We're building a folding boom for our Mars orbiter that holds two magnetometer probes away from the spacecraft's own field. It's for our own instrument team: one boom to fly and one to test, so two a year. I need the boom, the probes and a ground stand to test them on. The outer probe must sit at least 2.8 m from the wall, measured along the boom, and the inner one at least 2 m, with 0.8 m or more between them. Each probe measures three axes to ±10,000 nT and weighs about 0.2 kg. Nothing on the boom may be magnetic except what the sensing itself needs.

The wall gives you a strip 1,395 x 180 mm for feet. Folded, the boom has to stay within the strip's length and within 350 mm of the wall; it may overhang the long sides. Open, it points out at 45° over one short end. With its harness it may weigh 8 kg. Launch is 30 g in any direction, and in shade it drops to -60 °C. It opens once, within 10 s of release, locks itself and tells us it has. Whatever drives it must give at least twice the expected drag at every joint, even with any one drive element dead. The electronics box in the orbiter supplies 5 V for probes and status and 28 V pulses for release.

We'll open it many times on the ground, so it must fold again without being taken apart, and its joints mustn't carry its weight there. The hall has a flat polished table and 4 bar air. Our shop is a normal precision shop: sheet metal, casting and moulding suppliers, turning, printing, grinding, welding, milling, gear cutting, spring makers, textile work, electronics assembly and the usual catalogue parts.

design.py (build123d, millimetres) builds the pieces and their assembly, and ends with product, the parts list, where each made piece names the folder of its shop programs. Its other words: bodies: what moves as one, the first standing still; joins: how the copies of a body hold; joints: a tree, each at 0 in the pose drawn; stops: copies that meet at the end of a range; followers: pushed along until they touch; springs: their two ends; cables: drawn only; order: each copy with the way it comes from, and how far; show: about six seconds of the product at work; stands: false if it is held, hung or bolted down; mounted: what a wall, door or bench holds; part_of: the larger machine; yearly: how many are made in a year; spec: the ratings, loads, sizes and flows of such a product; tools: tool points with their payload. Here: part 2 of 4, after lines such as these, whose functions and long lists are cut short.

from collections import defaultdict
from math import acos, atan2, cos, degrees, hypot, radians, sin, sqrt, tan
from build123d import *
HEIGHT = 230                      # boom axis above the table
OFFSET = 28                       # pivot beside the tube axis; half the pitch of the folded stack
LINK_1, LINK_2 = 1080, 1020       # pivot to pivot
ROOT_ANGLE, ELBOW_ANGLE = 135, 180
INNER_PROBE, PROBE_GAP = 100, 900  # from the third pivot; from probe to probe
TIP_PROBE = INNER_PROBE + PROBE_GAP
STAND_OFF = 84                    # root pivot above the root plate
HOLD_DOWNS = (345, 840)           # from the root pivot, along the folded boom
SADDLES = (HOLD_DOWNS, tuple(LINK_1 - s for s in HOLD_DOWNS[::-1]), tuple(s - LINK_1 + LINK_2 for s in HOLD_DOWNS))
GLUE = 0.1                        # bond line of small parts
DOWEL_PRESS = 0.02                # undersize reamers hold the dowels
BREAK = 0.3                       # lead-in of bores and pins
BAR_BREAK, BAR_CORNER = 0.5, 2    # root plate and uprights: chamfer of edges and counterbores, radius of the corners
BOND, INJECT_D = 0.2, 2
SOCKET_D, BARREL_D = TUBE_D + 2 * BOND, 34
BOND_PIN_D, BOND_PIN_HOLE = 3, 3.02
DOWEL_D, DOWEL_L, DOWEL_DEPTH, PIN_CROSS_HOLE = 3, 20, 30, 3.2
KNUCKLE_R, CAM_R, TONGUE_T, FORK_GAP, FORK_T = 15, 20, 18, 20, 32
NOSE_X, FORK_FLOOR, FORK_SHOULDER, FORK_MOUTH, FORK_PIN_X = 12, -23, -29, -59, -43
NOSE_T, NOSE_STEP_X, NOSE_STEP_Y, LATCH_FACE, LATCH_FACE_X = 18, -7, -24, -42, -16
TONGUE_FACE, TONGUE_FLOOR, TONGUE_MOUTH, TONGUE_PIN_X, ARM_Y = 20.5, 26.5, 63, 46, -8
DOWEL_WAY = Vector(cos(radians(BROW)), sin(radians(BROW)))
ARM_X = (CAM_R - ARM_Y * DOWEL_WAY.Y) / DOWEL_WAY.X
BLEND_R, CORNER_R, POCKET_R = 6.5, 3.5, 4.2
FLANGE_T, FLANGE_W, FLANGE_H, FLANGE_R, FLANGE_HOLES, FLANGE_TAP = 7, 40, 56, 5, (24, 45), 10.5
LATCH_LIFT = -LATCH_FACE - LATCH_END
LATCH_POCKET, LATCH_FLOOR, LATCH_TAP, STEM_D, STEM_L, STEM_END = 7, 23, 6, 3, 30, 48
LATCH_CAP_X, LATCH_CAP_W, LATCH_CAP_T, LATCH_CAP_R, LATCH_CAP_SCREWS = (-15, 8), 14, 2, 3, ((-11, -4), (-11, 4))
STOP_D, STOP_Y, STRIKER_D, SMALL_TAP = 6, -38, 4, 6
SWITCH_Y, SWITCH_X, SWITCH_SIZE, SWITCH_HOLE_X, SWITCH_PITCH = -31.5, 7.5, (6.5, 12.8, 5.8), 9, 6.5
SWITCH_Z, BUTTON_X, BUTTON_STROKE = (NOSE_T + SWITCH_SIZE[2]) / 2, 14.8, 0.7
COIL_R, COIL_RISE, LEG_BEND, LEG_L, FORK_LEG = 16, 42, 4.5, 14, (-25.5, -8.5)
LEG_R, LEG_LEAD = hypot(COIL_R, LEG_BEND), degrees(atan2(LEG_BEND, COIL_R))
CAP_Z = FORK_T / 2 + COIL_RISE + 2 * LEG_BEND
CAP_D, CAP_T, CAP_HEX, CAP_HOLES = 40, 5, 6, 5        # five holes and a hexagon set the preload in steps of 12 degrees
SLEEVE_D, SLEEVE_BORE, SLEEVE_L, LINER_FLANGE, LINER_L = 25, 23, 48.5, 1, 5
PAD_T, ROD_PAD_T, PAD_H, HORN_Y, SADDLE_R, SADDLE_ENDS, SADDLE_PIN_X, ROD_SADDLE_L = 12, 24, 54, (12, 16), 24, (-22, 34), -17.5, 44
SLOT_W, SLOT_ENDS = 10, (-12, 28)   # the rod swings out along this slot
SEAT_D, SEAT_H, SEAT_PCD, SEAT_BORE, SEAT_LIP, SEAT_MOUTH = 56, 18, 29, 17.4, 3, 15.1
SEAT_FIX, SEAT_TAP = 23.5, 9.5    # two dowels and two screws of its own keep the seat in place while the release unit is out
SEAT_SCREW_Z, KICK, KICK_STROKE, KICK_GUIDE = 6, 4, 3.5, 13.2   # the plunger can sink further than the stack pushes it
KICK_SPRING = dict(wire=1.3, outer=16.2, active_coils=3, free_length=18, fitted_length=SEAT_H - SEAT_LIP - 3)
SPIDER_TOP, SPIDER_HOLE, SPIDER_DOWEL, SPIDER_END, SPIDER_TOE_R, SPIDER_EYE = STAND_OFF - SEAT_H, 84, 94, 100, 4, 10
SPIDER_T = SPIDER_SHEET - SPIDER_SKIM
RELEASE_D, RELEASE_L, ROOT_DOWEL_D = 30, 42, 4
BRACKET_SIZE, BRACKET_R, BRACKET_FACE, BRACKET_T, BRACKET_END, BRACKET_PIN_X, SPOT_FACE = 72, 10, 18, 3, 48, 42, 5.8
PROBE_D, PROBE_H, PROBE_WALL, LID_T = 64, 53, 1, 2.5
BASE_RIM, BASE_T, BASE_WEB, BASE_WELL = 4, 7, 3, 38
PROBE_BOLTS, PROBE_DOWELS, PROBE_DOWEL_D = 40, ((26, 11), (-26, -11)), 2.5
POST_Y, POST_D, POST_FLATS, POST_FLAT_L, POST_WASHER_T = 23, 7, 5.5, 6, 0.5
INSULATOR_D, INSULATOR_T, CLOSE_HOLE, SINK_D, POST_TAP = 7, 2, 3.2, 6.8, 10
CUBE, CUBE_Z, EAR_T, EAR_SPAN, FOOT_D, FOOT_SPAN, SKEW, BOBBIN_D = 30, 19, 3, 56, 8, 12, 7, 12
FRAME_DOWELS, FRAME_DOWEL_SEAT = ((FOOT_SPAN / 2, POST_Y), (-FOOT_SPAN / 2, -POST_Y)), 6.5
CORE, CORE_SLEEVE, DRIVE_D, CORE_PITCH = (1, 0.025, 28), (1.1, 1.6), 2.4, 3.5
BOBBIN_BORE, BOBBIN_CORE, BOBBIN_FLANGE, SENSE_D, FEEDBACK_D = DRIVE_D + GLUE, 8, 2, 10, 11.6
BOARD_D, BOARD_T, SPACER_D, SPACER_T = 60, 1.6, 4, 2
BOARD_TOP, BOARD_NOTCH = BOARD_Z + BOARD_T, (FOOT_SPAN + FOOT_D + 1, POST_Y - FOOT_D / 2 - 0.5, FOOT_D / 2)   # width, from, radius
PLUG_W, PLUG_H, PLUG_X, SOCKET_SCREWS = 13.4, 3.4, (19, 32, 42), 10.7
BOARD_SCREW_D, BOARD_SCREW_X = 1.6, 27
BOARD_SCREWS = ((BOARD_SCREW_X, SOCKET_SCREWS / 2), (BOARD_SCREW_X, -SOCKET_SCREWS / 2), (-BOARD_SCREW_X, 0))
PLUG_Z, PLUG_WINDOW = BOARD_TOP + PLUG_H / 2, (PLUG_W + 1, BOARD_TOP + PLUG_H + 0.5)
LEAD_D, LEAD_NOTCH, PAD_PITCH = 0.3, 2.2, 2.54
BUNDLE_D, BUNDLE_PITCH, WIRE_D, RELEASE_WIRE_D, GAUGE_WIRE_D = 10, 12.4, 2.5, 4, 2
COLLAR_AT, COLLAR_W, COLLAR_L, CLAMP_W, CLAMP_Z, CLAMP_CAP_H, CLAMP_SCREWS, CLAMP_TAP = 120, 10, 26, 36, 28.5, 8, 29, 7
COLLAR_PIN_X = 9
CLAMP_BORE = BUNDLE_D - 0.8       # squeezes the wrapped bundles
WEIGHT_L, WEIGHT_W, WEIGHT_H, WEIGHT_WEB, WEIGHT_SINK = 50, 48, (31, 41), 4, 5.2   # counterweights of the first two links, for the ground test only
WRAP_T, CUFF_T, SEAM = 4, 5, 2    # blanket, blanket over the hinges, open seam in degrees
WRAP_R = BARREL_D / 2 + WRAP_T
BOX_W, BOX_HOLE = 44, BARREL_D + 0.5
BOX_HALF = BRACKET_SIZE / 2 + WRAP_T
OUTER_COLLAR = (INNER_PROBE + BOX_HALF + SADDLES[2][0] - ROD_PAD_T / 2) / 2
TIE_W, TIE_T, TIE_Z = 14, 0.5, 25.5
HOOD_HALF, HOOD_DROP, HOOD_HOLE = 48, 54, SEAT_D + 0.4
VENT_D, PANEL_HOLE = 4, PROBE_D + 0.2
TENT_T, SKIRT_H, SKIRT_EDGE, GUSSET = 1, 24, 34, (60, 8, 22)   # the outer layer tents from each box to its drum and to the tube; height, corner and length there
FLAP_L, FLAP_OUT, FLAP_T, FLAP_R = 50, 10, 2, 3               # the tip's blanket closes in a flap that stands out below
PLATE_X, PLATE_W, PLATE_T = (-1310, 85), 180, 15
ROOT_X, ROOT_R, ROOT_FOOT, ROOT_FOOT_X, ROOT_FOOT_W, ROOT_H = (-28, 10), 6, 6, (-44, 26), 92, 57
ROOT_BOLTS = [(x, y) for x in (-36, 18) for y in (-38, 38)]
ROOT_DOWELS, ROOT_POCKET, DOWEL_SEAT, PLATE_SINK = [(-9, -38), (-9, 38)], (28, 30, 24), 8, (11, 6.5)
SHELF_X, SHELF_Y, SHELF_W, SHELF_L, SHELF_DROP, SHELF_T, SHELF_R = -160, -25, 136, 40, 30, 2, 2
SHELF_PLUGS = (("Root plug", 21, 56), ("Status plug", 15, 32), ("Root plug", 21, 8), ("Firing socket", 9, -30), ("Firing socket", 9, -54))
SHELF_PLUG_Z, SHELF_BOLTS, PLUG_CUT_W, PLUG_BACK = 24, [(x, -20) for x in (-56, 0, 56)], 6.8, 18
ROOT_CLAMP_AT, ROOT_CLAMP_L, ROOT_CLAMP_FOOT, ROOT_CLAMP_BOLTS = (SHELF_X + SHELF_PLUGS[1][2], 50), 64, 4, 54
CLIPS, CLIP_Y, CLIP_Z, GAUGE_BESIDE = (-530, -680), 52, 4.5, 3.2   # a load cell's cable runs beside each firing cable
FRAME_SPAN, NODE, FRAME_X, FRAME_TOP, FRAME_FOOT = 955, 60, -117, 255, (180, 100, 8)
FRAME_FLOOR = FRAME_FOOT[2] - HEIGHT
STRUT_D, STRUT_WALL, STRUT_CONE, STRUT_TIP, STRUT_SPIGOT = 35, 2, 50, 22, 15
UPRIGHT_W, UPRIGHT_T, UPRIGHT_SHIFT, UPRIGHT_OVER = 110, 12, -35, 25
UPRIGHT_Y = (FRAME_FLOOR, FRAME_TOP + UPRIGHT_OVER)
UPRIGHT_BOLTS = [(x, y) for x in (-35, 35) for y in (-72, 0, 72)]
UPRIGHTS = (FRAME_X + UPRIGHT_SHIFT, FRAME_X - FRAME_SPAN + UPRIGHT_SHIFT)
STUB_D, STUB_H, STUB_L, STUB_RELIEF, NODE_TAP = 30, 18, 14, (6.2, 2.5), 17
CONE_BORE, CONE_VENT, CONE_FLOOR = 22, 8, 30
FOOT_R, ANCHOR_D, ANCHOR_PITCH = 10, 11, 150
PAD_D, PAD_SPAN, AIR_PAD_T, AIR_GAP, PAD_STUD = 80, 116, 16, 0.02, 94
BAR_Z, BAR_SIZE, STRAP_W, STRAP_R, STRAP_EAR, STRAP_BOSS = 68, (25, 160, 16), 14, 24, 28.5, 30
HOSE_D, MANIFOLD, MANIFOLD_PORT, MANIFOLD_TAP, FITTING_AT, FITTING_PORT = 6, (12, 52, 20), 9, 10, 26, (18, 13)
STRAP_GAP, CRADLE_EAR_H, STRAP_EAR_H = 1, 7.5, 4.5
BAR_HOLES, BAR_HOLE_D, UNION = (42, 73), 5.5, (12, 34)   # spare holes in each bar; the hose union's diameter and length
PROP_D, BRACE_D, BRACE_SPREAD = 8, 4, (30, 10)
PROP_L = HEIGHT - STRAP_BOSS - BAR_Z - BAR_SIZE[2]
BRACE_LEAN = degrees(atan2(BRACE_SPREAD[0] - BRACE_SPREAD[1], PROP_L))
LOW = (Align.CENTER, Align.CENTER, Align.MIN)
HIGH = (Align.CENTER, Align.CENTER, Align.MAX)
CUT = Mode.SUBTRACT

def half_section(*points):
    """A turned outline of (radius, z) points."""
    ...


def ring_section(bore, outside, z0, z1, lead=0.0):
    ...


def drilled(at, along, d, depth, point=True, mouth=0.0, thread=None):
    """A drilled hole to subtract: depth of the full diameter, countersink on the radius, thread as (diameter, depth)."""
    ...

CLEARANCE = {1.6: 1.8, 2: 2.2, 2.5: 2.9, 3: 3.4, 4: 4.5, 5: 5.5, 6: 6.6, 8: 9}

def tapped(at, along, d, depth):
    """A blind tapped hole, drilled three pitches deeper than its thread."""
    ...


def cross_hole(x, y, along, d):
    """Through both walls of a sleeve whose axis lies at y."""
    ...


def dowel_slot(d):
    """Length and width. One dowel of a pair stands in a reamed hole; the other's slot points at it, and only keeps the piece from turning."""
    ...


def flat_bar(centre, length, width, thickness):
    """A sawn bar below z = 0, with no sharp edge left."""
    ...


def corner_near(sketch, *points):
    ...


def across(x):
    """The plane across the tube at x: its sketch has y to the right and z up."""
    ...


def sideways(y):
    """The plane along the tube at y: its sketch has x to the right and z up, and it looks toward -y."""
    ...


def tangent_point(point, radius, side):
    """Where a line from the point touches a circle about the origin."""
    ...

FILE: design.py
# ================================================================ probes
def make_probe_bracket():
    half = BRACKET_SIZE / 2
    with BuildPart() as bracket:
        with BuildSketch(across(-half)) as section:
            Circle(BARREL_D / 2)
            with Locations((BRACKET_FACE, 0)):
                Rectangle(BRACKET_T, BRACKET_SIZE, align=(Align.MAX, Align.CENTER))
            z = sqrt((BARREL_D / 2) ** 2 - (BRACKET_FACE - BRACKET_T) ** 2)
            fillet(corner_near(section, (BRACKET_FACE - BRACKET_T, z), (BRACKET_FACE - BRACKET_T, -z)), POCKET_R)
        extrude(amount=BRACKET_SIZE)
        with BuildSketch(Plane.XZ):
            RectangleRounded(BRACKET_SIZE, BRACKET_SIZE, BRACKET_R)
        extrude(amount=BARREL_D, both=True, mode=Mode.INTERSECT)
        with BuildSketch(across(half)):
            Circle(BARREL_D / 2)
        extrude(amount=BRACKET_END - half)
        for x, way in ((-half, 1), (BRACKET_END, -1)):
            add(drilled((x, 0, 0), (way, 0, 0), SOCKET_D, half + BRACKET_END, False, 0.5), mode=CUT)
        with BuildSketch(sideways(BRACKET_FACE)):
            with GridLocations(PROBE_BOLTS, PROBE_BOLTS, 2, 2):
                Circle(CLEARANCE[3] / 2)
        extrude(amount=BRACKET_T + 1, mode=CUT)
        with BuildSketch(sideways(BRACKET_FACE - BRACKET_T)):
            with GridLocations(PROBE_BOLTS, PROBE_BOLTS, 2, 2):
                Circle(SPOT_FACE / 2)
        extrude(amount=BRACKET_T, mode=CUT)
        for a, b in PROBE_DOWELS:
            add(drilled((-a, BRACKET_FACE, b), (0, -1, 0), PROBE_DOWEL_D, 4.5), mode=CUT)
        for x, d in ((BRACKET_PIN_X, BOND_PIN_HOLE), (0, INJECT_D)):
            add(cross_hole(x, 0, (0, 0, 1), d), mode=CUT)
    return bracket.part


def make_insulator():
    with BuildPart() as washer:
        revolve(ring_section(CLOSE_HOLE, INSULATOR_D, 0, INSULATOR_T), Axis.Z)
    return washer.part


def probe_base_outline():
    r, spigot = PROBE_D / 2, PROBE_D / 2 - PROBE_WALL - 0.05
    return [(0, 0), (r - BREAK, 0), (r, BREAK), (r, BASE_RIM), (spigot, BASE_RIM), (spigot, BASE_T - BREAK), (spigot - BREAK, BASE_T), (BASE_WELL / 2, BASE_T), (BASE_WELL / 2, BASE_WEB), (0, BASE_WEB)]


def make_probe_base():
    with BuildPart() as base:
        revolve(half_section(*probe_base_outline()), Axis.Z)
        with BuildSketch():
            with GridLocations(PROBE_BOLTS, PROBE_BOLTS, 2, 2):
                Circle(1.5)
            with Locations(*PROBE_DOWELS, *FRAME_DOWELS):
                Circle((PROBE_DOWEL_D - DOWEL_PRESS) / 2)
            with Locations(*BOARD_SCREWS):
                Circle(BOARD_SCREW_D / 2)
        extrude(amount=BASE_T, mode=CUT)
        for y in (POST_Y, -POST_Y):
            add(drilled((0, y, 0), (0, 0, 1), CLEARANCE[3], BASE_T, mouth=(SINK_D - CLEARANCE[3]) / 2), mode=CUT)
    return base.part


def probe_cover_outline():
    r = PROBE_D / 2
    return [(r - PROBE_WALL, BASE_RIM), (r, BASE_RIM), (r, PROBE_H - 1), (r - 1, PROBE_H), (0, PROBE_H), (0, PROBE_H - LID_T), (r - PROBE_WALL, PROBE_H - LID_T)]


def make_probe_cover():
    with BuildPart() as cover:
        revolve(half_section(*probe_cover_outline()), Axis.Z)
        with Locations((PROBE_D / 2, 0, BASE_RIM)):
            Box(10, PLUG_WINDOW[0], PLUG_WINDOW[1] - BASE_RIM, align=LOW, mode=CUT)
        for y in (POST_Y, -POST_Y):
            add(drilled((0, y, PROBE_H), (0, 0, -1), CLEARANCE[3], LID_T, mouth=(SINK_D - CLEARANCE[3]) / 2), mode=CUT)
    return cover.part


def make_probe_board():
    """Notched round the coil frame's feet; the socket's two screws and a third hold it to the base. Its six chips are of nickel-free, non-magnetic grade."""
    width, start, radius = BOARD_NOTCH
    with BuildPart() as board:
        with BuildSketch():
            Circle(BOARD_D / 2)
            with GridLocations(0, 2 * start + width, 1, 2):
                RectangleRounded(width, width, radius, mode=CUT)
            with Locations(*BOARD_SCREWS):
                Circle(CLEARANCE[BOARD_SCREW_D] / 2, mode=CUT)
        extrude(amount=BOARD_T)
    return board.part


def make_board_spacer():
    with BuildPart() as spacer:
        revolve(ring_section(CLEARANCE[BOARD_SCREW_D], SPACER_D, 0, SPACER_T), Axis.Z)
    return spacer.part


CUBE_MID = CUBE_Z + CUBE / 2
SENSOR_AXES = [Plane((0, SKEW, CUBE_MID - SKEW), (0, 0, 1), (1, 0, 0)), Plane((-SKEW, 0, CUBE_MID + SKEW), (-1, 0, 0), (0, 1, 0)), Plane((SKEW, -SKEW, CUBE_MID), (-1, 0, 0), (0, 0, 1))]


def make_coil_frame():
    """Three bores square to each other, which pass without meeting. Its feet stand dowelled on the base, and expand as that does."""
    with BuildPart() as frame:
        with Locations((0, 0, CUBE_Z)):
            Box(CUBE, CUBE, CUBE, align=LOW)
        with BuildSketch(Plane.XY.offset(CUBE_Z)):
            RectangleRounded(CUBE, EAR_SPAN, 10)
        extrude(amount=EAR_T)
        with BuildSketch(Plane.XY.offset(BASE_T)):
            with GridLocations(0, 2 * POST_Y, 1, 2):
                SlotCenterToCenter(FOOT_SPAN, FOOT_D)
        extrude(amount=CUBE_Z - BASE_T)
        with GridLocations(0, 2 * POST_Y, 1, 2):
            Cylinder(CLEARANCE[3] / 2, CUBE, align=LOW, mode=CUT)
        for x, y in FRAME_DOWELS:
            add(drilled((x, y, BASE_T), (0, 0, 1), PROBE_DOWEL_D, FRAME_DOWEL_SEAT), mode=CUT)
        with Locations(*SENSOR_AXES):
            Cylinder(BOBBIN_D / 2, CUBE, mode=CUT)
    return frame.part


def make_probe_post():
    """The nut of a frame screw, on a spring washer; it carries the cover."""
    low, high = CUBE_Z + EAR_T + POST_WASHER_T, PROBE_H - LID_T
    with BuildPart() as post:
        revolve(ring_section(2.5, POST_D, low, high), Axis.Z)
        for z, way in ((low, 1), (high, -1)):
            add(drilled((0, 0, z), (0, 0, way), 3, POST_TAP, False), mode=CUT)
        with Locations((0, 0, high)), GridLocations(POST_FLATS + POST_D, 0, 2, 1):
            Box(POST_D, POST_D, POST_FLAT_L, align=HIGH, mode=CUT)
    return post.part


def make_bobbin():
    r, end, barrel = (BOBBIN_D - GLUE) / 2, CUBE / 2, CUBE / 2 - BOBBIN_FLANGE
    with BuildPart() as bobbin:
        revolve(half_section((0, -end), (r - BREAK, -end), (r, BREAK - end), (r, -barrel), (BOBBIN_CORE / 2, -barrel), (BOBBIN_CORE / 2, barrel),
                             (r, barrel), (r, end - BREAK), (r - BREAK, end), (0, end)), Axis.Z)
        with GridLocations(0, CORE_PITCH, 1, 2):
            Cylinder(BOBBIN_BORE / 2, CUBE, mode=CUT)
        with BuildSketch(Plane.XY.offset(-end)):
            with Locations((BOBBIN_CORE / 2 + 0.1 + BOBBIN_D / 2, 0)):
                SlotOverall(BOBBIN_D, LEAD_NOTCH)
        extrude(amount=BOBBIN_FLANGE, mode=CUT)
    return bobbin.part


def winding(bore, outside):
    with BuildPart() as coil:
        revolve(ring_section(bore, outside, BOBBIN_FLANGE - CUBE / 2, CUBE / 2 - BOBBIN_FLANGE), Axis.Z)
    return coil.part


def make_core():
    with BuildPart() as core:
        Box(*CORE)
    return core.part


def make_core_sleeve():
    with BuildPart() as sleeve:
        revolve(ring_section(*CORE_SLEEVE, -CUBE / 2, CUBE / 2), Axis.Z)
    return sleeve.part


def make_probe_socket():
    with BuildPart() as socket:
        with Locations((PLUG_X[0], 0, PLUG_Z)):
            Box(PLUG_X[1] - PLUG_X[0], PLUG_W, PLUG_H, align=(Align.MIN, Align.CENTER, Align.CENTER))
        with BuildSketch(across(PLUG_X[1])):
            with Locations((0, PLUG_Z)):
                Trapezoid(8, 2, 80)
        extrude(amount=-3, mode=CUT)
        with Locations(*BOARD_SCREWS[:2]):
            Cylinder(CLEARANCE[BOARD_SCREW_D] / 2, PROBE_H, align=LOW, mode=CUT)
    return socket.part


def make_probe_plug():
    with BuildPart() as plug:
        with BuildSketch(across(PLUG_X[1])):
            with Locations((0, PLUG_Z)):
                RectangleRounded(PLUG_W, BUNDLE_D + 1, 3)
        extrude(amount=PLUG_X[2] - PLUG_X[1])
        with BuildSketch(across(PLUG_X[1])):
            with Locations((0, PLUG_Z)):
                Trapezoid(7.9, 1.9, 80)
        extrude(amount=-2.5)
    return plug.part


# ================================================================ harness fittings
def make_harness_collar():
    with BuildPart() as collar:
        with BuildSketch(Plane.YZ):
            Circle(BARREL_D / 2)
        extrude(amount=COLLAR_L / 2, both=True)
        with BuildSketch(Plane.YZ) as section:
            Circle(WRAP_R)
            Rectangle(CLAMP_W, CLAMP_Z, align=(Align.CENTER, Align.MIN))
            z = sqrt(WRAP_R**2 - CLAMP_W**2 / 4)
            fillet(corner_near(section, (CLAMP_W / 2, z), (-CLAMP_W / 2, z)), BLEND_R)
            with Locations((0, CLAMP_Z)):
                SlotCenterToCenter(BUNDLE_PITCH, CLAMP_BORE, mode=CUT)
        extrude(amount=COLLAR_W / 2, both=True)
        for way in (1, -1):
            add(drilled((-way * COLLAR_L / 2, 0, 0), (way, 0, 0), SOCKET_D, COLLAR_L, False, 0.5), mode=CUT)
            add(tapped((0, way * CLAMP_SCREWS / 2, CLAMP_Z), (0, 0, -1), 2.5, CLAMP_TAP), mode=CUT)
        for x, d in ((COLLAR_PIN_X, BOND_PIN_HOLE), (-COLLAR_PIN_X, INJECT_D)):
            add(cross_hole(x, 0, (0, 0, 1), d), mode=CUT)
    return collar.part


def make_root_clamp():
    """Holds the fixed end of the root's loop, so that the plugs carry none of it; it takes a harness cap."""
    with BuildPart() as clamp:
        with BuildSketch(Plane.YZ) as section:
            Rectangle(ROOT_CLAMP_L, ROOT_CLAMP_FOOT, align=(Align.CENTER, Align.MIN))
            Rectangle(CLAMP_W, SHELF_PLUG_Z, align=(Align.CENTER, Align.MIN))
            fillet(corner_near(section, (CLAMP_W / 2, ROOT_CLAMP_FOOT), (-CLAMP_W / 2, ROOT_CLAMP_FOOT)), POCKET_R)
            with Locations((0, SHELF_PLUG_Z)):
                SlotCenterToCenter(BUNDLE_PITCH, CLAMP_BORE, mode=CUT)
        extrude(amount=COLLAR_W / 2, both=True)
        for way in (1, -1):
            add(tapped((0, way * CLAMP_SCREWS / 2, SHELF_PLUG_Z), (0, 0, -1), 2.5, CLAMP_TAP), mode=CUT)
            add(drilled((0, way * ROOT_CLAMP_BOLTS / 2, 0), (0, 0, 1), CLEARANCE[4], ROOT_CLAMP_FOOT, False), mode=CUT)
    return clamp.part


def make_harness_cap():
    with BuildPart() as cap:
        with BuildSketch(Plane.YZ) as section:
            Rectangle(CLAMP_W, CLAMP_CAP_H, align=(Align.CENTER, Align.MIN))
            chamfer(section.vertices().group_by(Axis.Y)[-1], 1)
            SlotCenterToCenter(BUNDLE_PITCH, CLAMP_BORE, mode=CUT)
        extrude(amount=COLLAR_W / 2, both=True)
        with GridLocations(0, CLAMP_SCREWS, 1, 2):
            Cylinder(CLEARANCE[2.5] / 2, CLAMP_CAP_H, align=LOW, mode=CUT)
    return cap.part


def tape_band(half_pitch=None):
    """Tape round the blanket, and round the bundles that lie on top of it."""
    def outline(more):
        a, b = WRAP_R + more, BUNDLE_D / 2 + more
        with BuildSketch(Plane.YZ) as sketch:
            if half_pitch is None:
                Circle(a)
            else:
                centre = Vector(half_pitch, sqrt((WRAP_R + BUNDLE_D / 2 + 0.2) ** 2 - half_pitch**2))
                way = Vector(*tangent_point(tuple(centre)[:2], a - b, -1)).normalized()
                low, high = way * a, centre + way * b
                with BuildLine():
                    RadiusArc((0, -a), low, -a)
                    Line(low, high)
                    RadiusArc(high, (half_pitch, centre.Y + b), -b)
                    if half_pitch:
                        Line((half_pitch, centre.Y + b), (0, centre.Y + b))
                    mirror(about=Plane.YZ)
                make_face()
        return sketch.sketch
    with BuildPart() as band:
        extrude(outline(TIE_T), amount=TIE_W / 2, both=True)
        extrude(outline(0), amount=TIE_W / 2, both=True, mode=CUT)
    return band.part


def make_loop_tie():
    """Tape round both bundles, in a loop."""
    with BuildPart() as band:
        with BuildSketch(Plane.YZ):
            SlotCenterToCenter(BUNDLE_PITCH, BUNDLE_D + 2 * TIE_T)
            SlotCenterToCenter(BUNDLE_PITCH, BUNDLE_D, mode=CUT)
        extrude(amount=TIE_W / 2, both=True)
    return band.part


def jack_pitch(pins):
    """Of a micro-D's two jack posts: 0.565 inch at 9 pins, and 0.025 more for each pin."""
    return round(14.35 + 0.635 * (pins - 9), 2)


def plug_cut_out(pins):
    return PLUG_CUT_W, jack_pitch(pins) - 3.8, 1


def make_connector_shelf():
    with BuildPart() as shelf:
        with BuildSketch(Plane.YZ) as section:
            Polygon((-SHELF_DROP, 0), (0, 0), (0, SHELF_L), (-SHELF_T, SHELF_L), (-SHELF_T, SHELF_T), (-SHELF_DROP, SHELF_T), align=None)
            fillet(corner_near(section, (-SHELF_T, SHELF_T)), SHELF_R)
            fillet(corner_near(section, (0, 0)), SHELF_R + SHELF_T)
        extrude(amount=SHELF_W / 2, both=True)
        with Locations(*SHELF_BOLTS):
            Cylinder(CLEARANCE[4] / 2, 2 * SHELF_T, mode=CUT)
        with BuildSketch(Plane.XZ):
            for _, pins, x in SHELF_PLUGS:
                with Locations((x, SHELF_PLUG_Z)):
                    RectangleRounded(*plug_cut_out(pins))
                    SlotCenterToCenter(jack_pitch(pins), CLEARANCE[2], rotation=90)
        extrude(amount=SHELF_T, mode=CUT)
    return shelf.part


def micro_d(pins, socket=False):
    """On the shelf; the spacecraft's harness mates from below."""
    pitch = jack_pitch(pins)
    with BuildPart() as plug:
        with BuildSketch():
            RectangleRounded(7.6, pitch + 5.4, 2)
            with GridLocations(0, pitch, 1, 2):
                Circle(1, mode=CUT)
        extrude(amount=4)
        with BuildSketch():
            RectangleRounded(11.5, pitch - 5, 3)
        extrude(amount=PLUG_BACK)
        with BuildSketch():
            if socket:
                Trapezoid(pitch - 4.2, 6.4, 80, rotation=90)
            Trapezoid(pitch - 5.9, 4.7, 80, rotation=90, mode=CUT if socket else Mode.ADD)
        extrude(amount=-7)
    return plug.part


def make_root_plug():
    return micro_d(21)


def make_status_plug():
    return micro_d(15)


def make_firing_socket():
    return micro_d(9, socket=True)


def make_cable_clip():
    with BuildPart() as clip:
        Box(22, 22, 1.5, align=LOW)
        Box(10, 14, 8.5, align=LOW)
        with BuildSketch(Plane.YZ):
            with Locations((0, CLIP_Z)):
                SlotCenterToCenter(2 * GAUGE_BESIDE, RELEASE_WIRE_D + 0.5)
        extrude(amount=11, both=True, mode=CUT)
    return clip.part


# ================================================================ blankets: quilted layers of gold metallised polyimide and net, cut as cloth
SHORT, LONG = -SLOT_ENDS[0] - PAD_T / 2 + 1, SLOT_ENDS[1] - PAD_T / 2 + 1
CUFF_END, WINDOW = COLLAR_AT - COLLAR_W / 2, 73
SLEEVE_FROM = COLLAR_AT + COLLAR_W / 2


def slot_notches(x0, x1):
    return [(x0, x1, angle - 17, angle + 17) for angle in (90, 270)]


def hinge_window(x0, x1):
    return [(x0, x1, 0, WINDOW), (x0, x1, 360 - WINDOW, 360)]


def sleeve(length, first=0, last=0):
    return dict(x=(0, length), bore=BARREL_D, t=WRAP_T, cuts=slot_notches(0, first) * bool(first) + slot_notches(length - last, length) * bool(last))


LATCH_AND_WIRE = [(LATCH_FACE_X, NOSE_X, 152, 208), (-12, NOSE_X, 93, 130), (-12, NOSE_X, 230, 267)]

# Rolled blankets: from and to along x, bore, thickness, and cut-outs as (from, to, angle, angle) measured from the seam.
ROLLED = {
    "Fork cuff": dict(x=(-CUFF_END, NOSE_X), bore=BARREL_D, t=CUFF_T, cuts=hinge_window(FORK_SHOULDER - 2, NOSE_X) + LATCH_AND_WIRE),
    "Root cuff": dict(x=(FORK_SHOULDER + 7, NOSE_X), bore=BARREL_D, t=CUFF_T, cuts=hinge_window(FORK_SHOULDER + 7, NOSE_X) + LATCH_AND_WIRE),
    "Tongue cuff": dict(x=(NOSE_X + 3, CUFF_END), bore=BARREL_D, t=CUFF_T, cuts=hinge_window(NOSE_X + 3, ARM_X + 2)),
    "Short cuff": dict(x=(NOSE_X + 3, INNER_PROBE - BOX_HALF), bore=BARREL_D, t=CUFF_T, cuts=hinge_window(NOSE_X + 3, ARM_X + 2)),
    "Root sleeve": sleeve(SADDLES[0][0] - PAD_T / 2 - SLEEVE_FROM, last=SHORT),
    "Long sleeve": sleeve(SADDLES[0][1] - SADDLES[0][0] - PAD_T, LONG, SHORT),
    "Elbow sleeve": sleeve(SADDLES[1][0] - PAD_T / 2 - SLEEVE_FROM, first=LONG),
    "Middle sleeve": sleeve(LINK_2 - SLEEVE_FROM - SADDLES[1][1] - PAD_T / 2, first=SHORT),
    "Short sleeve": sleeve(OUTER_COLLAR - COLLAR_W / 2 - INNER_PROBE - BOX_HALF),
    "Outer sleeve": sleeve(SADDLES[2][1] - SADDLES[2][0] - ROD_PAD_T),
    "Tip sleeve": sleeve(TIP_PROBE - BOX_HALF - SADDLES[2][1] - ROD_PAD_T / 2),
    "Probe sleeve": dict(x=(INSULATOR_T, PROBE_H + WRAP_T), bore=PROBE_D, t=WRAP_T, cuts=[(INSULATOR_T, PLUG_Z + 7, 166, 194)]),
}


def rolled_blanket(name):
    """A sleeve along x with its seam toward +y."""
    (x0, x1), r, t, cuts = ROLLED[name]["x"], ROLLED[name]["bore"] / 2, ROLLED[name]["t"], ROLLED[name]["cuts"]
    strip = lambda a, b, inner, outer, angle: Rot(angle, 0, 0) * Face(Wire.make_polygon([(a, inner), (b, inner), (b, outer), (a, outer)]))
    with BuildPart() as blanket:
        revolve(strip(x0, x1, r, r + t, SEAM / 2), Axis.X, 360 - SEAM)
        for a, b, start, end in cuts:
            revolve(strip(a, b, r - 1, r + t + 1, start), Axis.X, end - start, mode=CUT)
    return blanket.part


def band_section(width, height, radius):
    """A blanket round a rounded rectangle, with its seam in the middle of the -y side."""
    with BuildSketch() as sketch:
        RectangleRounded(width + 2 * WRAP_T, height + 2 * WRAP_T, radius + WRAP_T)
        RectangleRounded(width, height, radius, mode=CUT)
        Rectangle(1, height, align=(Align.CENTER, Align.MAX), mode=CUT)
    return sketch.sketch


def bracket_wrap(sides):
    with BuildPart() as wrap:
        extrude(band_section(BRACKET_SIZE, BRACKET_SIZE, BRACKET_R), amount=BOX_W / 2, both=True)
        for way in sides:
            add(drilled((0, 0, 0), (way, 0, 0), BOX_HOLE, BRACKET_SIZE), mode=CUT)
    return wrap.part


def make_inner_wrap():
    return bracket_wrap((1, -1))


def make_tip_wrap():
    return bracket_wrap((-1,))


def wrap_panel(hole):
    with BuildPart() as panel:
        with BuildSketch():
            RectangleRounded(BRACKET_SIZE, BRACKET_SIZE, BRACKET_R)
            Circle(hole / 2, mode=CUT)
        extrude(amount=WRAP_T)
    return panel.part


def make_back_panel():
    return wrap_panel(VENT_D)


def make_front_panel():
    return wrap_panel(PANEL_HOLE)


def make_probe_disc():
    with BuildPart() as disc:
        Cylinder(PROBE_D / 2, WRAP_T, align=LOW)
    return disc.part


def tent(foot, top, height, inset=0.0):
    """A solid from one rounded rectangle (width, depth, corner) up to another."""
    with BuildPart() as part:
        for z, sizes in ((0, foot), (height, top)):
            with BuildSketch(Plane.XY.offset(z)):
                RectangleRounded(sizes[0] - 2 * inset, sizes[1] - 2 * inset, sizes[2] - inset)
        loft(ruled=True)
    return part.part


def collar_round(d):
    """The top of a tent that closes round a blanket."""
    return d + 2 * TENT_T, d + 2 * TENT_T, d / 2 + TENT_T - 0.5


SKIRT_TENT = ((2 * BOX_HALF, 2 * BOX_HALF, BRACKET_R + WRAP_T), collar_round(PROBE_D + 2 * WRAP_T), SKIRT_H)
GUSSET_TENT = ((BOX_W, *GUSSET[:2]), collar_round(2 * WRAP_R), GUSSET[2])


def make_probe_skirt():
    """Open toward the plug."""
    with BuildPart() as skirt:
        add(tent(*SKIRT_TENT))
        add(tent(*SKIRT_TENT, TENT_T), mode=CUT)
        split(bisect_by=Plane.YZ.offset(SKIRT_EDGE), keep=Keep.BOTTOM)
    return skirt.part


def make_bracket_gusset():
    with BuildPart() as gusset:
        add(tent(*GUSSET_TENT))
        add(tent(*GUSSET_TENT, TENT_T), mode=CUT)
    return gusset.part


def make_tip_flap():
    with BuildPart() as flap:
        with BuildSketch():
            RectangleRounded(FLAP_L, BOX_W, FLAP_R)
        extrude(amount=FLAP_T)
    return flap.part


def make_drum_tape():
    """Closes the seam between a probe's sleeve and its disc."""
    with BuildPart() as band:
        revolve(ring_section(PROBE_D + 2 * WRAP_T, PROBE_D + 2 * (WRAP_T + TIE_T), -TIE_W, 0), Axis.Z)
    return band.part


ROOT_WRAP_TOP = [(ROOT_X[0] + ROOT_R, ROOT_H), (ROOT_X[1] - ROOT_R, 23)]


def make_root_wrap():
    (x0, z0), (x1, z1) = ROOT_WRAP_TOP
    with BuildPart() as wrap:
        extrude(Pos(sum(ROOT_X) / 2, 0, ROOT_FOOT) * Rot(0, 0, -90) * band_section(FLANGE_H, ROOT_X[1] - ROOT_X[0], ROOT_R), amount=z0 - ROOT_FOOT)
        with BuildSketch(Plane.XZ):
            Polygon((x0, z0), (x1, z1), (x1 + 20, z1), (x1 + 20, z0), align=None)
        extrude(amount=FLANGE_H, both=True, mode=CUT)
    return wrap.part


HOOD_FLAP = [(HOOD_HALF - WRAP_T, WRAP_T), (HOOD_HALF - WRAP_T, 22), (HOOD_HALF - 16, 34), (HOOD_HALF - 16, HOOD_DROP)]  # half width, drop


def make_hold_down_hood():
    """Four flaps hang between the spider's legs."""
    flat = HOOD_HALF - WRAP_T
    with BuildPart() as flap:
        with BuildSketch(across(HOOD_HALF)):
            Polygon(*[(-w, -h) for w, h in HOOD_FLAP], *[(w, -h) for w, h in HOOD_FLAP[::-1]], align=None)
        extrude(amount=WRAP_T)
        revolve(Face(Wire.make_polygon([(flat, -flat, 0), (flat, flat, 0), (flat, flat, WRAP_T), (flat, -flat, WRAP_T)])), Axis((flat, 0, -WRAP_T), (0, 1, 0)), 90)
    with BuildPart() as hood:
        Box(2 * flat, 2 * flat, WRAP_T, align=LOW)
        with PolarLocations(0, 4):
            add(flap.part)
        Cylinder(HOOD_HOLE / 2, WRAP_T, align=LOW, mode=CUT)
    return hood.part


# ================================================================ root
ROOT_FACE = Plane((0, 0, STAND_OFF), x_dir=(1, 0, -1), z_dir=(1, 0, 1)).shift_origin((OFFSET * sqrt(0.5), 0, STAND_OFF - OFFSET * sqrt(0.5))).offset(FORK_SHOULDER - FLANGE_T)
SPIDER_FEET = [(-s + SPIDER_HOLE * cos(a), SPIDER_HOLE * sin(a)) for s in HOLD_DOWNS for a in map(radians, (45, 135, 225, 315))]
SPIDER_DOWELS = [(-s + SPIDER_DOWEL * cos(a), SPIDER_DOWEL * sin(a)) for s in HOLD_DOWNS for a in map(radians, (45, 225))]
PLATE_BOLTS = [(u + x, y) for u in UPRIGHTS for x, y in UPRIGHT_BOLTS]
SHELF_FEET = [(SHELF_X + x, SHELF_Y + y) for x, y in SHELF_BOLTS]
CLAMP_FEET = [(ROOT_CLAMP_AT[0] + side * ROOT_CLAMP_BOLTS / 2, ROOT_CLAMP_AT[1]) for side in (1, -1)]
PLATE_THREADS = ((5, ROOT_BOLTS + SPIDER_FEET), (4, SHELF_FEET + CLAMP_FEET))


def make_root_bracket():
    with BuildPart() as bracket:
        with BuildSketch():
            with Locations((sum(ROOT_FOOT_X) / 2, 0)):
                RectangleRounded(ROOT_FOOT_X[1] - ROOT_FOOT_X[0], ROOT_FOOT_W, 8)
            with Locations(*ROOT_BOLTS):
                Circle(CLEARANCE[5] / 2, mode=CUT)
            with Locations(ROOT_DOWELS[0]):
                Circle(ROOT_DOWEL_D / 2, mode=CUT)
            with Locations(ROOT_DOWELS[1]):
                SlotOverall(*dowel_slot(ROOT_DOWEL_D), rotation=90, mode=CUT)
        extrude(amount=ROOT_FOOT)
        with BuildSketch():
            with Locations((sum(ROOT_X) / 2, 0)):
                RectangleRounded(ROOT_X[1] - ROOT_X[0], FLANGE_H, ROOT_R)
        extrude(amount=ROOT_H)
        split(bisect_by=ROOT_FACE, keep=Keep.BOTTOM)
        with BuildSketch():
            with Locations((sum(ROOT_X) / 2, 0)):
                RectangleRounded(*ROOT_POCKET[:2], BLEND_R)
        extrude(amount=ROOT_POCKET[2], mode=CUT)
        for y in (FLANGE_HOLES[1] / 2, -FLANGE_HOLES[1] / 2):
            add(drilled(ROOT_FACE.from_local_coords((0, y, 0)), -ROOT_FACE.z_dir, DOWEL_D - DOWEL_PRESS, DOWEL_SEAT), mode=CUT)
            for x in (FLANGE_HOLES[0] / 2, -FLANGE_HOLES[0] / 2):
                add(tapped(ROOT_FACE.from_local_coords((x, y, 0)), -ROOT_FACE.z_dir, 5, FLANGE_TAP), mode=CUT)
    return bracket.part


def make_root_plate():
    with BuildPart() as plate:
        add(flat_bar((sum(PLATE_X) / 2, 0), PLATE_X[1] - PLATE_X[0], PLATE_W, PLATE_T))
        with Locations(*PLATE_BOLTS):
            CounterBoreHole(CLEARANCE[6] / 2, PLATE_SINK[0] / 2, PLATE_SINK[1])
            CounterSinkHole(CLEARANCE[6] / 2, PLATE_SINK[0] / 2 + BAR_BREAK, counter_sink_angle=90)
        for d, spots in (*PLATE_THREADS, (ROOT_DOWEL_D - DOWEL_PRESS, ROOT_DOWELS + SPIDER_DOWELS)):
            for z, way in ((0, -1), (-PLATE_T, 1)):
                add([drilled((x, y, z), (0, 0, way), d, PLATE_T, False, BREAK) for x, y in spots], mode=CUT)
    return plate.part


# ================================================================ test stand: frame and air-bearing supports
def make_upright():
    with BuildPart() as upright:
        add(flat_bar((0, sum(UPRIGHT_Y) / 2), UPRIGHT_W, UPRIGHT_Y[1] - UPRIGHT_Y[0], UPRIGHT_T))
        with Locations((-UPRIGHT_SHIFT, FRAME_TOP)):
            Hole(CLEARANCE[8] / 2)
        with Locations(*UPRIGHT_BOLTS):
            Hole(3)
    return upright.part


def make_frame_foot():
    with BuildPart() as foot:
        with BuildSketch():
            RectangleRounded(*FRAME_FOOT[:2], FOOT_R)
            with GridLocations(ANCHOR_PITCH, 0, 2, 1):
                Circle(ANCHOR_D / 2, mode=CUT)
        extrude(amount=FRAME_FOOT[2])
    return foot.part


def make_node():
    with BuildPart() as node:
        Box(NODE, NODE, NODE)
        for plane in (Plane.XY, Plane.YZ, Plane.XZ):
            with BuildSketch(plane):
                Rectangle(NODE, NODE, rotation=45)
            extrude(amount=NODE, both=True, mode=Mode.INTERSECT)
        add(tapped((0, 0, NODE / 2), (0, 0, -1), 8, NODE_TAP), mode=CUT)
        add(tapped((0, NODE / 2, 0), (0, -1, 0), 8, NODE_TAP), mode=CUT)
    return node.part


def make_strut_cone():
    spigot = STRUT_D / 2 - STRUT_WALL - 0.2
    with BuildPart() as cone:
        revolve(half_section((CONE_VENT / 2, 0), (STRUT_TIP / 2, 0), (STRUT_D / 2, STRUT_CONE - 4), (STRUT_D / 2, STRUT_CONE), (spigot, STRUT_CONE), (spigot, STRUT_CONE + STRUT_SPIGOT - 1),
                             (spigot - 1, STRUT_CONE + STRUT_SPIGOT), (CONE_BORE / 2, STRUT_CONE + STRUT_SPIGOT), (CONE_BORE / 2, CONE_FLOOR), (CONE_VENT / 2, CONE_FLOOR)), Axis.Z)
    return cone.part


EDGE_TUBE, DIAGONAL_TUBE = (span - NODE - 2 * STRUT_CONE for span in (FRAME_SPAN, FRAME_SPAN * sqrt(2)))
LEG_TUBE, RAKER_TUBE = (k * (FRAME_TOP - FRAME_FLOOR) - NODE / 2 - STRUT_CONE for k in (1, sqrt(2)))


def strut_tube(length, mitre=0):
    with BuildPart() as tube:
        revolve(ring_section(STRUT_D - 2 * STRUT_WALL, STRUT_D, 0, length + STRUT_D), Axis.Z)
        split(bisect_by=Plane((0, 0, length), z_dir=(-sin(radians(mitre)), 0, cos(radians(mitre)))), keep=Keep.BOTTOM)
    return tube.part


def make_frame_stub():
    root, relief = STUB_RELIEF[0] / 2, STUB_RELIEF[1]
    with BuildPart() as stub:
        revolve(half_section((0, -STUB_L), (root, -STUB_L), (4, 4 - root - STUB_L), (4, -relief), (root, -relief), (root, 0),
                             (STUB_D / 2 - 3, 0), (STUB_D / 2, 3), (STUB_D / 2, STUB_H - 2), (STUB_D / 2 - 2, STUB_H), (0, STUB_H)), Axis.Z)
    return stub.part


def support_strap(ear, hole, boss):
    """Half a ring that squeezes the blanket over one of its hard rings; z is away from the split."""
    reach, half = STRAP_EAR + 4, BRACE_SPREAD[1] + 5
    with BuildPart() as strap:
        with BuildSketch(Plane.YZ) as section:
            Circle(STRAP_R)
            Rectangle(2 * reach, 2 * ear)
            if boss:
                Rectangle(2 * half, boss, align=(Align.CENTER, Align.MIN))
            corners = [(sqrt(STRAP_R**2 - ear**2), ear)] + [(half, sqrt(STRAP_R**2 - half**2))] * bool(boss)
            fillet(corner_near(section, *[(way * y, z) for y, z in corners for way in (1, -1)]), 2.2)
            Circle(WRAP_R - 0.4, mode=CUT)
            with Locations((0, STRAP_GAP / 2)):
                Rectangle(3 * reach, 2 * reach, align=(Align.CENTER, Align.MAX), mode=CUT)
        extrude(amount=STRAP_W / 2, both=True)
        with GridLocations(0, 2 * STRAP_EAR, 1, 2):
            Cylinder(hole / 2, ear, align=LOW, mode=CUT)
    return strap.part


def make_support_cradle():
    return support_strap(CRADLE_EAR_H, 3, STRAP_BOSS)


def make_support_strap():
    return support_strap(STRAP_EAR_H, CLEARANCE[3], 0)


def make_support_bar():
    with BuildPart() as bar:
        Box(*BAR_SIZE, align=LOW)
        with GridLocations(0, PAD_SPAN, 1, 2):
            Hole(CLEARANCE[8] / 2)
        with Locations(*[(0, side * y) for y in BAR_HOLES for side in (1, -1)]):
            Hole(BAR_HOLE_D / 2)
        add(tapped((-BAR_SIZE[0] / 2, 0, BAR_SIZE[2] / 2), (1, 0, 0), 4, MANIFOLD_TAP), mode=CUT)
    return bar.part


def make_support_post():
    with BuildPart() as post:
        Cylinder(PROP_D / 2, PROP_L, align=LOW)
    return post.part


BRACE_L = PROP_L / cos(radians(BRACE_LEAN))


def make_support_brace():
    with BuildPart() as brace:
        with Locations((0, 0, -BRACE_D)):
            Cylinder(BRACE_D / 2, BRACE_L + 2 * BRACE_D, align=LOW)
        up = Vector(sin(radians(BRACE_LEAN)), 0, cos(radians(BRACE_LEAN)))
        split(bisect_by=Plane((0, 0, 0), z_dir=up), keep=Keep.TOP)
        split(bisect_by=Plane((0, 0, BRACE_L), z_dir=up), keep=Keep.BOTTOM)
    return brace.part


def counterweight(k):
    """Balances link k over its air pads. It stands on the outer harness clamp and reaches inboard, clear of the loop; its height is cut to suit the weighed link."""
    with BuildPart() as weight:
        with BuildSketch():
            with Locations(((COLLAR_W - WEIGHT_L) / 2, 0)):
                RectangleRounded(WEIGHT_L, WEIGHT_W, BAR_CORNER)
        extrude(amount=WEIGHT_H[k])
        chamfer(weight.edges().filter_by(Plane.XY), BAR_BREAK)
        with Locations((0, 0, WEIGHT_H[k])), GridLocations(0, CLAMP_SCREWS, 1, 2):
            CounterBoreHole(CLEARANCE[2.5] / 2, WEIGHT_SINK / 2, WEIGHT_H[k] - WEIGHT_WEB)
    return weight.part


def make_air_pad():
    with BuildPart() as pad:
        revolve(half_section((0, 0), (PAD_D / 2, 0), (PAD_D / 2, AIR_PAD_T - 2), (PAD_D / 2 - 2, AIR_PAD_T), (9, AIR_PAD_T), (6, AIR_PAD_T + 8), (4, AIR_PAD_T + 8), (4, PAD_STUD), (0, PAD_STUD)), Axis.Z)
        with Locations((0, -FITTING_AT, AIR_PAD_T)):
            Cylinder(2.5, 6, align=HIGH, mode=CUT)
    return pad.part


def make_air_fitting():
    with BuildPart() as fitting:
        Cylinder(2.5, 4, align=HIGH)
        Cylinder(6, 20, align=LOW)
        with BuildSketch(sideways(0)):
            with Locations((0, FITTING_PORT[1])):
                Circle(5.5)
        extrude(amount=FITTING_PORT[0])
        add(drilled((0, -FITTING_PORT[0], FITTING_PORT[1]), (0, 1, 0), HOSE_D, 10, False), mode=CUT)
    return fitting.part


def make_air_manifold():
    """Ports for the line on top, and one at each end for a pad."""
    t, w, h = MANIFOLD
    with BuildPart() as block:
        Box(t, w, h, align=LOW)
        for side in (1, -1):
            add(drilled((0, side * MANIFOLD_PORT, h), (0, 0, -1), HOSE_D, 10, False), mode=CUT)
            add(drilled((0, side * w / 2, BAR_SIZE[2] / 2), (0, -side, 0), HOSE_D, 10, False), mode=CUT)
        add(drilled((-t / 2, 0, BAR_SIZE[2] / 2), (1, 0, 0), CLEARANCE[4], t), mode=CUT)
    return block.part


def make_hose_union():
    d, length = UNION
    with BuildPart() as union:
        revolve(ring_section(HOSE_D, d, -length / 2, length / 2, 1), Axis.Z)
    return union.part


def make_blanking_plug():
    with BuildPart() as plug:
        Cylinder(HOSE_D / 2, 10, align=HIGH)
        Cylinder(4, 10, align=LOW)
    return plug.part


# ================================================================ standard parts; on the boom they are titanium
# Screws and caps on the boom are locked with a bead of epoxy, and the bond pins are ground flush
def cap_screw(d, length):
    head, key = {1.6: (3, 1.5), 2: (3.8, 1.5), 2.5: (4.5, 2), 3: (5.5, 2.5), 4: (7, 3), 5: (8.5, 4), 6: (10, 5), 8: (13, 6)}[d]
    with BuildPart() as screw:
        revolve(half_section((0, -length), (0.38 * d, -length), (d / 2, 0.12 * d - length), (d / 2, 0), (head / 2, 0), (head / 2, 0.9 * d), (head / 2 - 0.1 * d, d), (0, d)), Axis.Z)
        with BuildSketch(Plane.XY.offset(d)):
            RegularPolygon(key / 2, 6, major_radius=False)
        extrude(amount=-0.55 * d, mode=CUT)
    return screw.part


def countersunk_screw(length):
    with BuildPart() as screw:
        revolve(half_section((0, -length), (1.2, -length), (1.5, 0.3 - length), (1.5, -1.86), (3.36, 0), (0, 0)), Axis.Z)
        with BuildSketch():
            RegularPolygon(1, 6, major_radius=False)
        extrude(amount=-1.3, mode=CUT)
    return screw.part


HEXAGON = {3: (5.5, 2), 4: (7, 2.8), 6: (10, 4)}   # across flats, height of a bolt's head


def hexagon_bolt(d, length):
    flats, head = HEXAGON[d]
    with BuildPart() as bolt:
        Cylinder(d / 2, length, align=HIGH)
        with BuildSketch():
            RegularPolygon(flats / 2, 6, major_radius=False)
        extrude(amount=head)
    return bolt.part


def spring_washer():
    with BuildPart() as washer:
        revolve(ring_section(CLOSE_HOLE, POST_D, 0, POST_WASHER_T), Axis.Z)
    return washer.part


def nut(d, flats, height, collar=0):
    with BuildPart() as part:
        with BuildSketch():
            RegularPolygon(flats / 2, 6, major_radius=False)
        extrude(amount=height)
        if collar:
            Cylinder(flats / 2 - 0.25, height + collar, align=LOW)
        Hole(d / 2)
    return part.part


def dowel(d, length):
    with BuildPart() as pin:
        revolve(half_section((0, 0), (0.4 * d, 0), (d / 2, 0.1 * d), (d / 2, length - 0.1 * d), (0.4 * d, length), (0, length)), Axis.Z)
    return pin.part


# ================================================================ where each copy sits, what holds it, and when it goes in
PLACES, BODIES = defaultdict(list), defaultdict(list, root=[])
JOINS, JOINTS, STOPS, SPRINGS, FOLLOWERS, CABLES, ORDER = [], [], [], [], [], [], []
X, Y, Z = Vector(1, 0, 0), Vector(0, 1, 0), Vector(0, 0, 1)

BOOM = Pos(0, 0, HEIGHT) * Rot(0, 0, -90)  # x along the boom, y to the probes' side
PIVOTS = (0, LINK_1, LINK_1 + LINK_2)
SIDES = (-1, 1, -1)
LINKS = [BOOM * Pos(s, 0, 0) for s in PIVOTS]
HINGES = [link * Pos(0, side * OFFSET, 0) * Rot(0 if side > 0 else 180, 0, 0) for link, side in zip(LINKS, SIDES)]
PLATE = Pos(-OFFSET, 0, HEIGHT) * Rot(0, 0, ROOT_ANGLE - 180) * Rot(90, 0, 0) * Pos(0, 0, -STAND_OFF)  # y up, z out of its face
ROOT_CLAMP = PLATE * Pos(*ROOT_CLAMP_AT) * Rot(0, 0, 90)
CHAIN = ("root", "link 1", "link 2", "link 3")
OVER = Rot(180, 0, 0)
HALVES = ((1, Location()), (-1, OVER))


def point(frame, *p):
    return list((frame * Pos(*p)).position)


def way(frame, v):
    return list((frame * Pos(v)).position - frame.position)


def facing(at, z, x=None):
    return Plane(origin=at, z_dir=z, x_dir=x).location


def fit(piece, body, place):
    PLACES[piece].append(place)
    BODIES[body].append(name := f"{piece}-{len(PLACES[piece])}")
    return name


def put(steps, names, frame=None, side=None, travel=40):
    names = [names] if isinstance(names, str) else list(names)
    steps.append({"put": names, **({"from": way(frame, side), "travel": travel} if frame else {})})


def wind(steps, names):
    steps.append({"put": [names] if isinstance(names, str) else list(names), "in_place": "wound"})


def group(steps, name, inner, frame=None, side=None, travel=40):
    steps.append({"group": name, "steps": inner})
    put(steps, "@" + name, frame, side, travel)


def join(how, base, *others):
    JOINS.extend([other, base, how] for other in others)


def slide(name, on, frame, at, axis, stroke, stops, **more):
    JOINTS.append({"name": name, "type": "slide", "on": on, "moves": name, "at": point(frame, *at), "axis": way(frame, axis), "range": [0, stroke], **more})
    STOPS.extend({"joint": name, "at": value, "between": pair} for value, pair in zip((0, stroke), stops))


def spring(copy, frame, a, start, b, end):
    SPRINGS.append({"copy": copy, "from": [a, point(frame, *start)], "to": [b, point(frame, *end)]})


def fit_frame():
    """Tubes between nodes, on four legs and four rakers; TIG welded."""
    corner = lambda i, k: Vector(FRAME_X - i * FRAME_SPAN, FRAME_TOP, -PLATE_T - UPRIGHT_T - NODE / 2 - k * FRAME_SPAN)
    keys, drop = [(0, 0), (1, 0), (1, 1), (0, 1)], FRAME_TOP - FRAME_FLOOR
    legs = [("Leg tube", key, -Y * drop) for key in keys]
    legs += [("Raker tube", key, (side - Y) * drop) for key, side in (((1, 0), X), ((1, 0), -Z), ((0, 1), Z), ((0, 1), -X))]
    feet = [fit("Frame foot", "root", PLATE * facing(corner(*key) + run - Y * FRAME_FOOT[2] + X * UPRIGHT_SHIFT * (piece == "Leg tube"), Y, Z if run.Z else X)) for piece, key, run in legs]
    put(ORDER, feet)
    nodes = {key: fit("Node", "root", PLATE * Pos(corner(*key))) for key in keys}
    put(ORDER, nodes.values(), PLATE, Y)

    def strut(piece, ends, side):
        steps, tube = [], fit(piece, "root", ends[0][1] * Pos(0, 0, STRUT_CONE))
        put(steps, tube)
        for node, end in ends:
            put(steps, cone := fit("Strut cone", "root", end), end, -Z)
            join("weld", cone, tube, node)
        group(ORDER, tube.lower(), steps, PLATE, side, 120)
        return tube
    end = lambda key, run, x=None: (nodes[key], PLATE * facing(corner(*key), run, x) * Pos(0, 0, NODE / 2))
    for (piece, key, run), foot in zip(legs, feet):
        level = Vector(run.X, 0, run.Z)
        join("weld", foot, strut(piece, [end(key, run, level + Y * drop if level.length else None)], X if run.Z else Z))
    for piece, a, b in [("Diagonal tube", keys[0], keys[2]), *[("Edge tube", keys[i - 1], keys[i]) for i in range(4)]]:
        strut(piece, [end(a, corner(*b) - corner(*a)), end(b, corner(*a) - corner(*b))], Y)
    put(ORDER, [fit("Frame stub", "root", PLATE * facing(corner(*key) + Y * NODE / 2, Y)) for key in keys], PLATE, Y)
    put(ORDER, uprights := [fit("Upright", "root", PLATE * Pos(x, 0, -PLATE_T)) for x in UPRIGHTS], PLATE, Z)
    put(ORDER, [fit("Upright screw", "root", PLATE * Pos(corner(i, 0) + Z * (NODE / 2 + UPRIGHT_T))) for i in (0, 1)], PLATE, Z)
    for upright, foot in zip(uprights, feet):
        join("weld", foot, upright)


def saddle_at(k, station):
    """The copy on link k that lies over the first (0) or second (1) hold-down when the boom is folded."""
    return f"Rod saddle-{station + 1}" if k == 2 else f"{('Saddle', 'Grooved saddle')[station]}-{k + 1}"


def fit_hold_down(n, s):
    at, body = PLATE * Pos(-s, 0, 0), f"kick-off {n}"
    top, turned = at * Pos(0, 0, SPIDER_TOP), Rot(0, 0, 45)
    inner, steps = [], []
    put(inner, seat := fit("Seat", "root", top))
    put(inner, pins := [fit("Seat dowel", "root", top * Pos(0, y, -SPIDER_T - 0.5)) for y in (SEAT_FIX, -SEAT_FIX)], at, -Z)
    join("press", seat, *pins)
    put(inner, plunger := fit("Kick-off plunger", body, top), at, -Z)
    put(inner, coil := fit("Kick-off spring", "root", top), at, -Z)
    put(steps, spider := fit("Spider", "root", at * turned))
    group(steps, f"seat {n}", inner, at, Z)
    put(steps, [fit("Spider screw", "root", top * Pos(x, 0, -SPIDER_T) * OVER) for x in (SEAT_FIX, -SEAT_FIX)], at, -Z)
    put(steps, fit("Release unit", "root", top * Pos(0, 0, -SPIDER_T) * turned), at, -Z, 80)
    put(steps, [fit("Seat screw", "root", top * Pos(0, 0, SEAT_SCREW_Z) * p) for p in PolarLocations(SEAT_PCD / 2, 4, 45)], at, Z)
    group(ORDER, f"hold-down {n}", steps, at, Z)
    put(ORDER, [fit("Foot screw", "root", at * Pos(0, 0, SPIDER_T) * p) for p in PolarLocations(SPIDER_HOLE, 4, 45)], at, Z)
    put(ORDER, hood := fit("Hold-down hood", "root", top), at, Z, 90)
    join("glue", spider, hood)
    slide(body, "root", top, (0, 0, SEAT_H), -Z, KICK_STROKE, ([plunger, seat], [plunger, spider]))
    spring(coil, top, "root", (0, 0, 0), body, (0, 0, KICK_SPRING["fitted_length"]))
    FOLLOWERS.append({"joint": body, "between": [plunger, saddle_at(0, n - 1)], "toward": -1})


def fit_root():
    put(ORDER, plate := fit("Root plate", "root", PLATE), PLATE, Z)
    put(ORDER, [fit("Plate screw", "root", PLATE * Pos(x, y, -PLATE_SINK[1])) for x, y in PLATE_BOLTS], PLATE, Z)
    put(ORDER, pins := [fit("Root dowel", "root", PLATE * Pos(x, y, -10)) for x, y in ROOT_DOWELS + SPIDER_DOWELS], PLATE, Z)
    join("press", plate, *pins)
    put(ORDER, bracket := fit("Root bracket", "root", PLATE), PLATE, Z)
    put(ORDER, [fit("Bracket screw", "root", PLATE * Pos(x, y, ROOT_FOOT)) for x, y in ROOT_BOLTS], PLATE, Z)
    face = PLATE * ROOT_FACE.location
    put(ORDER, pins := [fit("Fork dowel", "root", face * Pos(0, 0, -7) * p) for p in GridLocations(0, FLANGE_HOLES[1], 1, 2)], face, Z)
    join("press", bracket, *pins)
    shelf, steps = PLATE * Pos(SHELF_X, SHELF_Y, 0), []
    put(steps, fit("Connector shelf", "root", shelf))
    plugs = [(piece, jack_pitch(pins), shelf * facing((x, 0, SHELF_PLUG_Z), Y, X)) for piece, pins, x in SHELF_PLUGS]
    put(steps, [fit(piece, "root", p) for piece, _, p in plugs], PLATE, Y)
    put(steps, [fit("Plug screw", "root", p * Pos(0, y, -SHELF_T) * OVER) for _, pitch, p in plugs for y in (-pitch / 2, pitch / 2)], PLATE, -Y)
    group(ORDER, "connectors", steps, PLATE, Z)
    put(ORDER, [fit("Shelf screw", "root", PLATE * Pos(x, y, SHELF_T)) for x, y in SHELF_FEET], PLATE, Z)
    put(ORDER, fit("Root clamp", "root", ROOT_CLAMP), PLATE, Z)
    put(ORDER, [fit("Shelf screw", "root", PLATE * Pos(x, y, ROOT_CLAMP_FOOT)) for x, y in CLAMP_FEET], PLATE, Z)
    put(ORDER, clips := [fit("Cable clip", "root", PLATE * Pos(x, CLIP_Y, 0)) for x in CLIPS], PLATE, Z)
    join("glue", plate, *clips)
    for n, s in enumerate(HOLD_DOWNS, 1):
        fit_hold_down(n, s)

def fit_hinge(k):
    """Builds a hinge aside; gives its steps, its fork and its tongue."""
    at, n, fixed, moving, steps, inner, stem = HINGES[k], k + 1, CHAIN[k], CHAIN[k + 1], [], [], []
    latch, button, up = f"latch {n}", f"switch {n}", SIDES[k]
    put(steps, fork := fit("Hinge fork" if k else "Root fork", fixed, at))
    put(inner, tongue := fit("Hinge tongue", moving, at))
    for side, half in HALVES:
        put(inner, fit("Thrust washer", moving, at * half), at, Z * side)
    bolts = []
    for piece, x, y, z, d in (("Stop", NOSE_X, STOP_Y, 0, STOP_D), ("Striker", BUTTON_X, SWITCH_Y, up * SWITCH_Z, STRIKER_D)):
        put(inner, fit(piece + " nut", moving, at * facing((TONGUE_FACE, y, z), -X)), at, -X)
        put(inner, screw := fit(piece + " screw", moving, at * facing((x + HEXAGON[d][1], y, z), -X)), at, -X)
        bolts.append(screw)
    switch = at * Pos(0, SWITCH_Y, up * SWITCH_Z)
    put(steps, parts := [fit("Switch", fixed, switch), fit("Switch button", button, switch)], at, Z * up)
    put(steps, [fit("Switch screw", fixed, switch * facing((SWITCH_HOLE_X, y, up * SWITCH_SIZE[2] / 2), Z * up)) for y in (-SWITCH_PITCH / 2, SWITCH_PITCH / 2)], at, Z * up)
    group(steps, f"tongue {n}", inner, at, X, 50)
    put(steps, pin := fit("Pivot pin", moving, at), at, Z, 110)
    put(steps, key := fit("Pivot dowel", moving, at * facing(DOWEL_WAY * (CAM_R - DOWEL_DEPTH + 1.5), DOWEL_WAY)), at, DOWEL_WAY, 50)
    join("press", tongue, key)
    join("glue", tongue, pin)
    for side, half in HALVES:
        put(steps, bush := fit("Pivot bush", fixed, at * half), at, Z * side, 80)
        join("press", fork, bush)
    radial = at * facing((0, 0, 0), -Y, X)
    put(steps, bolt := fit("Latch pin", latch, radial), at, -Y, 50)
    put(steps, coil := fit("Latch spring", fixed, radial * Pos(0, 0, LATCH_FLOOR)), at, -Y)
    put(steps, cap := fit("Latch cap", fixed, radial * Pos(0, 0, -LATCH_FACE)), at, -Y)
    put(steps, [fit("Latch cap screw", fixed, radial * Pos(x, y, LATCH_CAP_T - LATCH_FACE)) for x, y in LATCH_CAP_SCREWS], at, -Y)
    put(stem, fit("Latch screw", latch, radial * Pos(0, 0, STEM_END)))
    put(stem, fit("Jack nut", latch, radial * Pos(0, 0, STEM_END) * OVER), at, Y)
    group(steps, f"stem {n}", stem, at, -Y)
    slide(latch, fixed, radial, (0, 0, LATCH_FLOOR), Z, LATCH_LIFT, ([bolt, tongue], [bolt, cap]))
    spring(coil, radial, latch, (0, 0, LATCH_FLOOR), fixed, (0, 0, -LATCH_FACE))
    slide(button, fixed, switch, (BUTTON_X, 0, 0), X, BUTTON_STROKE, ())
    FOLLOWERS.append({"joint": button, "between": [parts[1], bolts[1]], "toward": 1})
    angle = ELBOW_ANGLE if k else ROOT_ANGLE  # the middle link folds fully only with the outer one folded, which else meets the plate
    JOINTS.append({"name": f"hinge {n}", "type": "hinge", "on": fixed, "moves": moving, "at": point(at, 0, 0, 0), "axis": way(at, Z), "range": [0, angle],
                   "after": {latch: LATCH_LIFT, **({"latch 3": LATCH_LIFT, "hinge 3": ELBOW_ANGLE} if k == 1 else {})}, "holds_by": [bolt, tongue]})
    STOPS.append({"joint": f"hinge {n}", "at": 0, "between": [bolts[0], fork]})
    STOPS.append({"joint": f"hinge {n}", "at": angle, "between": (["Wedge-3", "Seat-2"], ["Cone-1", saddle_at(0, 0)], ["Wedge-7", saddle_at(1, 1)])[k]})
    return steps, fork, tongue


def fit_springs(k):
    at, fixed, moving = HINGES[k], CHAIN[k], CHAIN[k + 1]
    for side, half in HALVES:
        seat = at * half * Pos(0, 0, FORK_T / 2 + LINER_FLANGE)
        for piece, place in (("Sleeve liner", seat), ("Spring sleeve", seat), ("Sleeve liner", seat * Pos(0, 0, SLEEVE_L) * OVER)):
            put(ORDER, fit(piece, moving, place), at, Z * side, 70)
        piece = ("Right" if side > 0 else "Left") + ("-hand spring" if k else "-hand root spring")
        put(ORDER, coil := fit(piece, fixed, at * Pos(0, 0, side * FORK_T / 2)), at, Z * side, 80)
        spring(coil, at, fixed, (*FORK_LEG, side * (FORK_T / 2 - LEG_L)), moving, (-LEG_R, 0, side * (CAP_Z + LEG_L)))
        put(ORDER, fit("Spring cap", moving, at * half * Pos(0, 0, CAP_Z) * Rot(0, 0, 0 if k else 180)), at, Z * side)
        put(ORDER, fit("Pivot nut", moving, at * half * Pos(0, 0, CAP_Z + CAP_T)), at, Z * side)
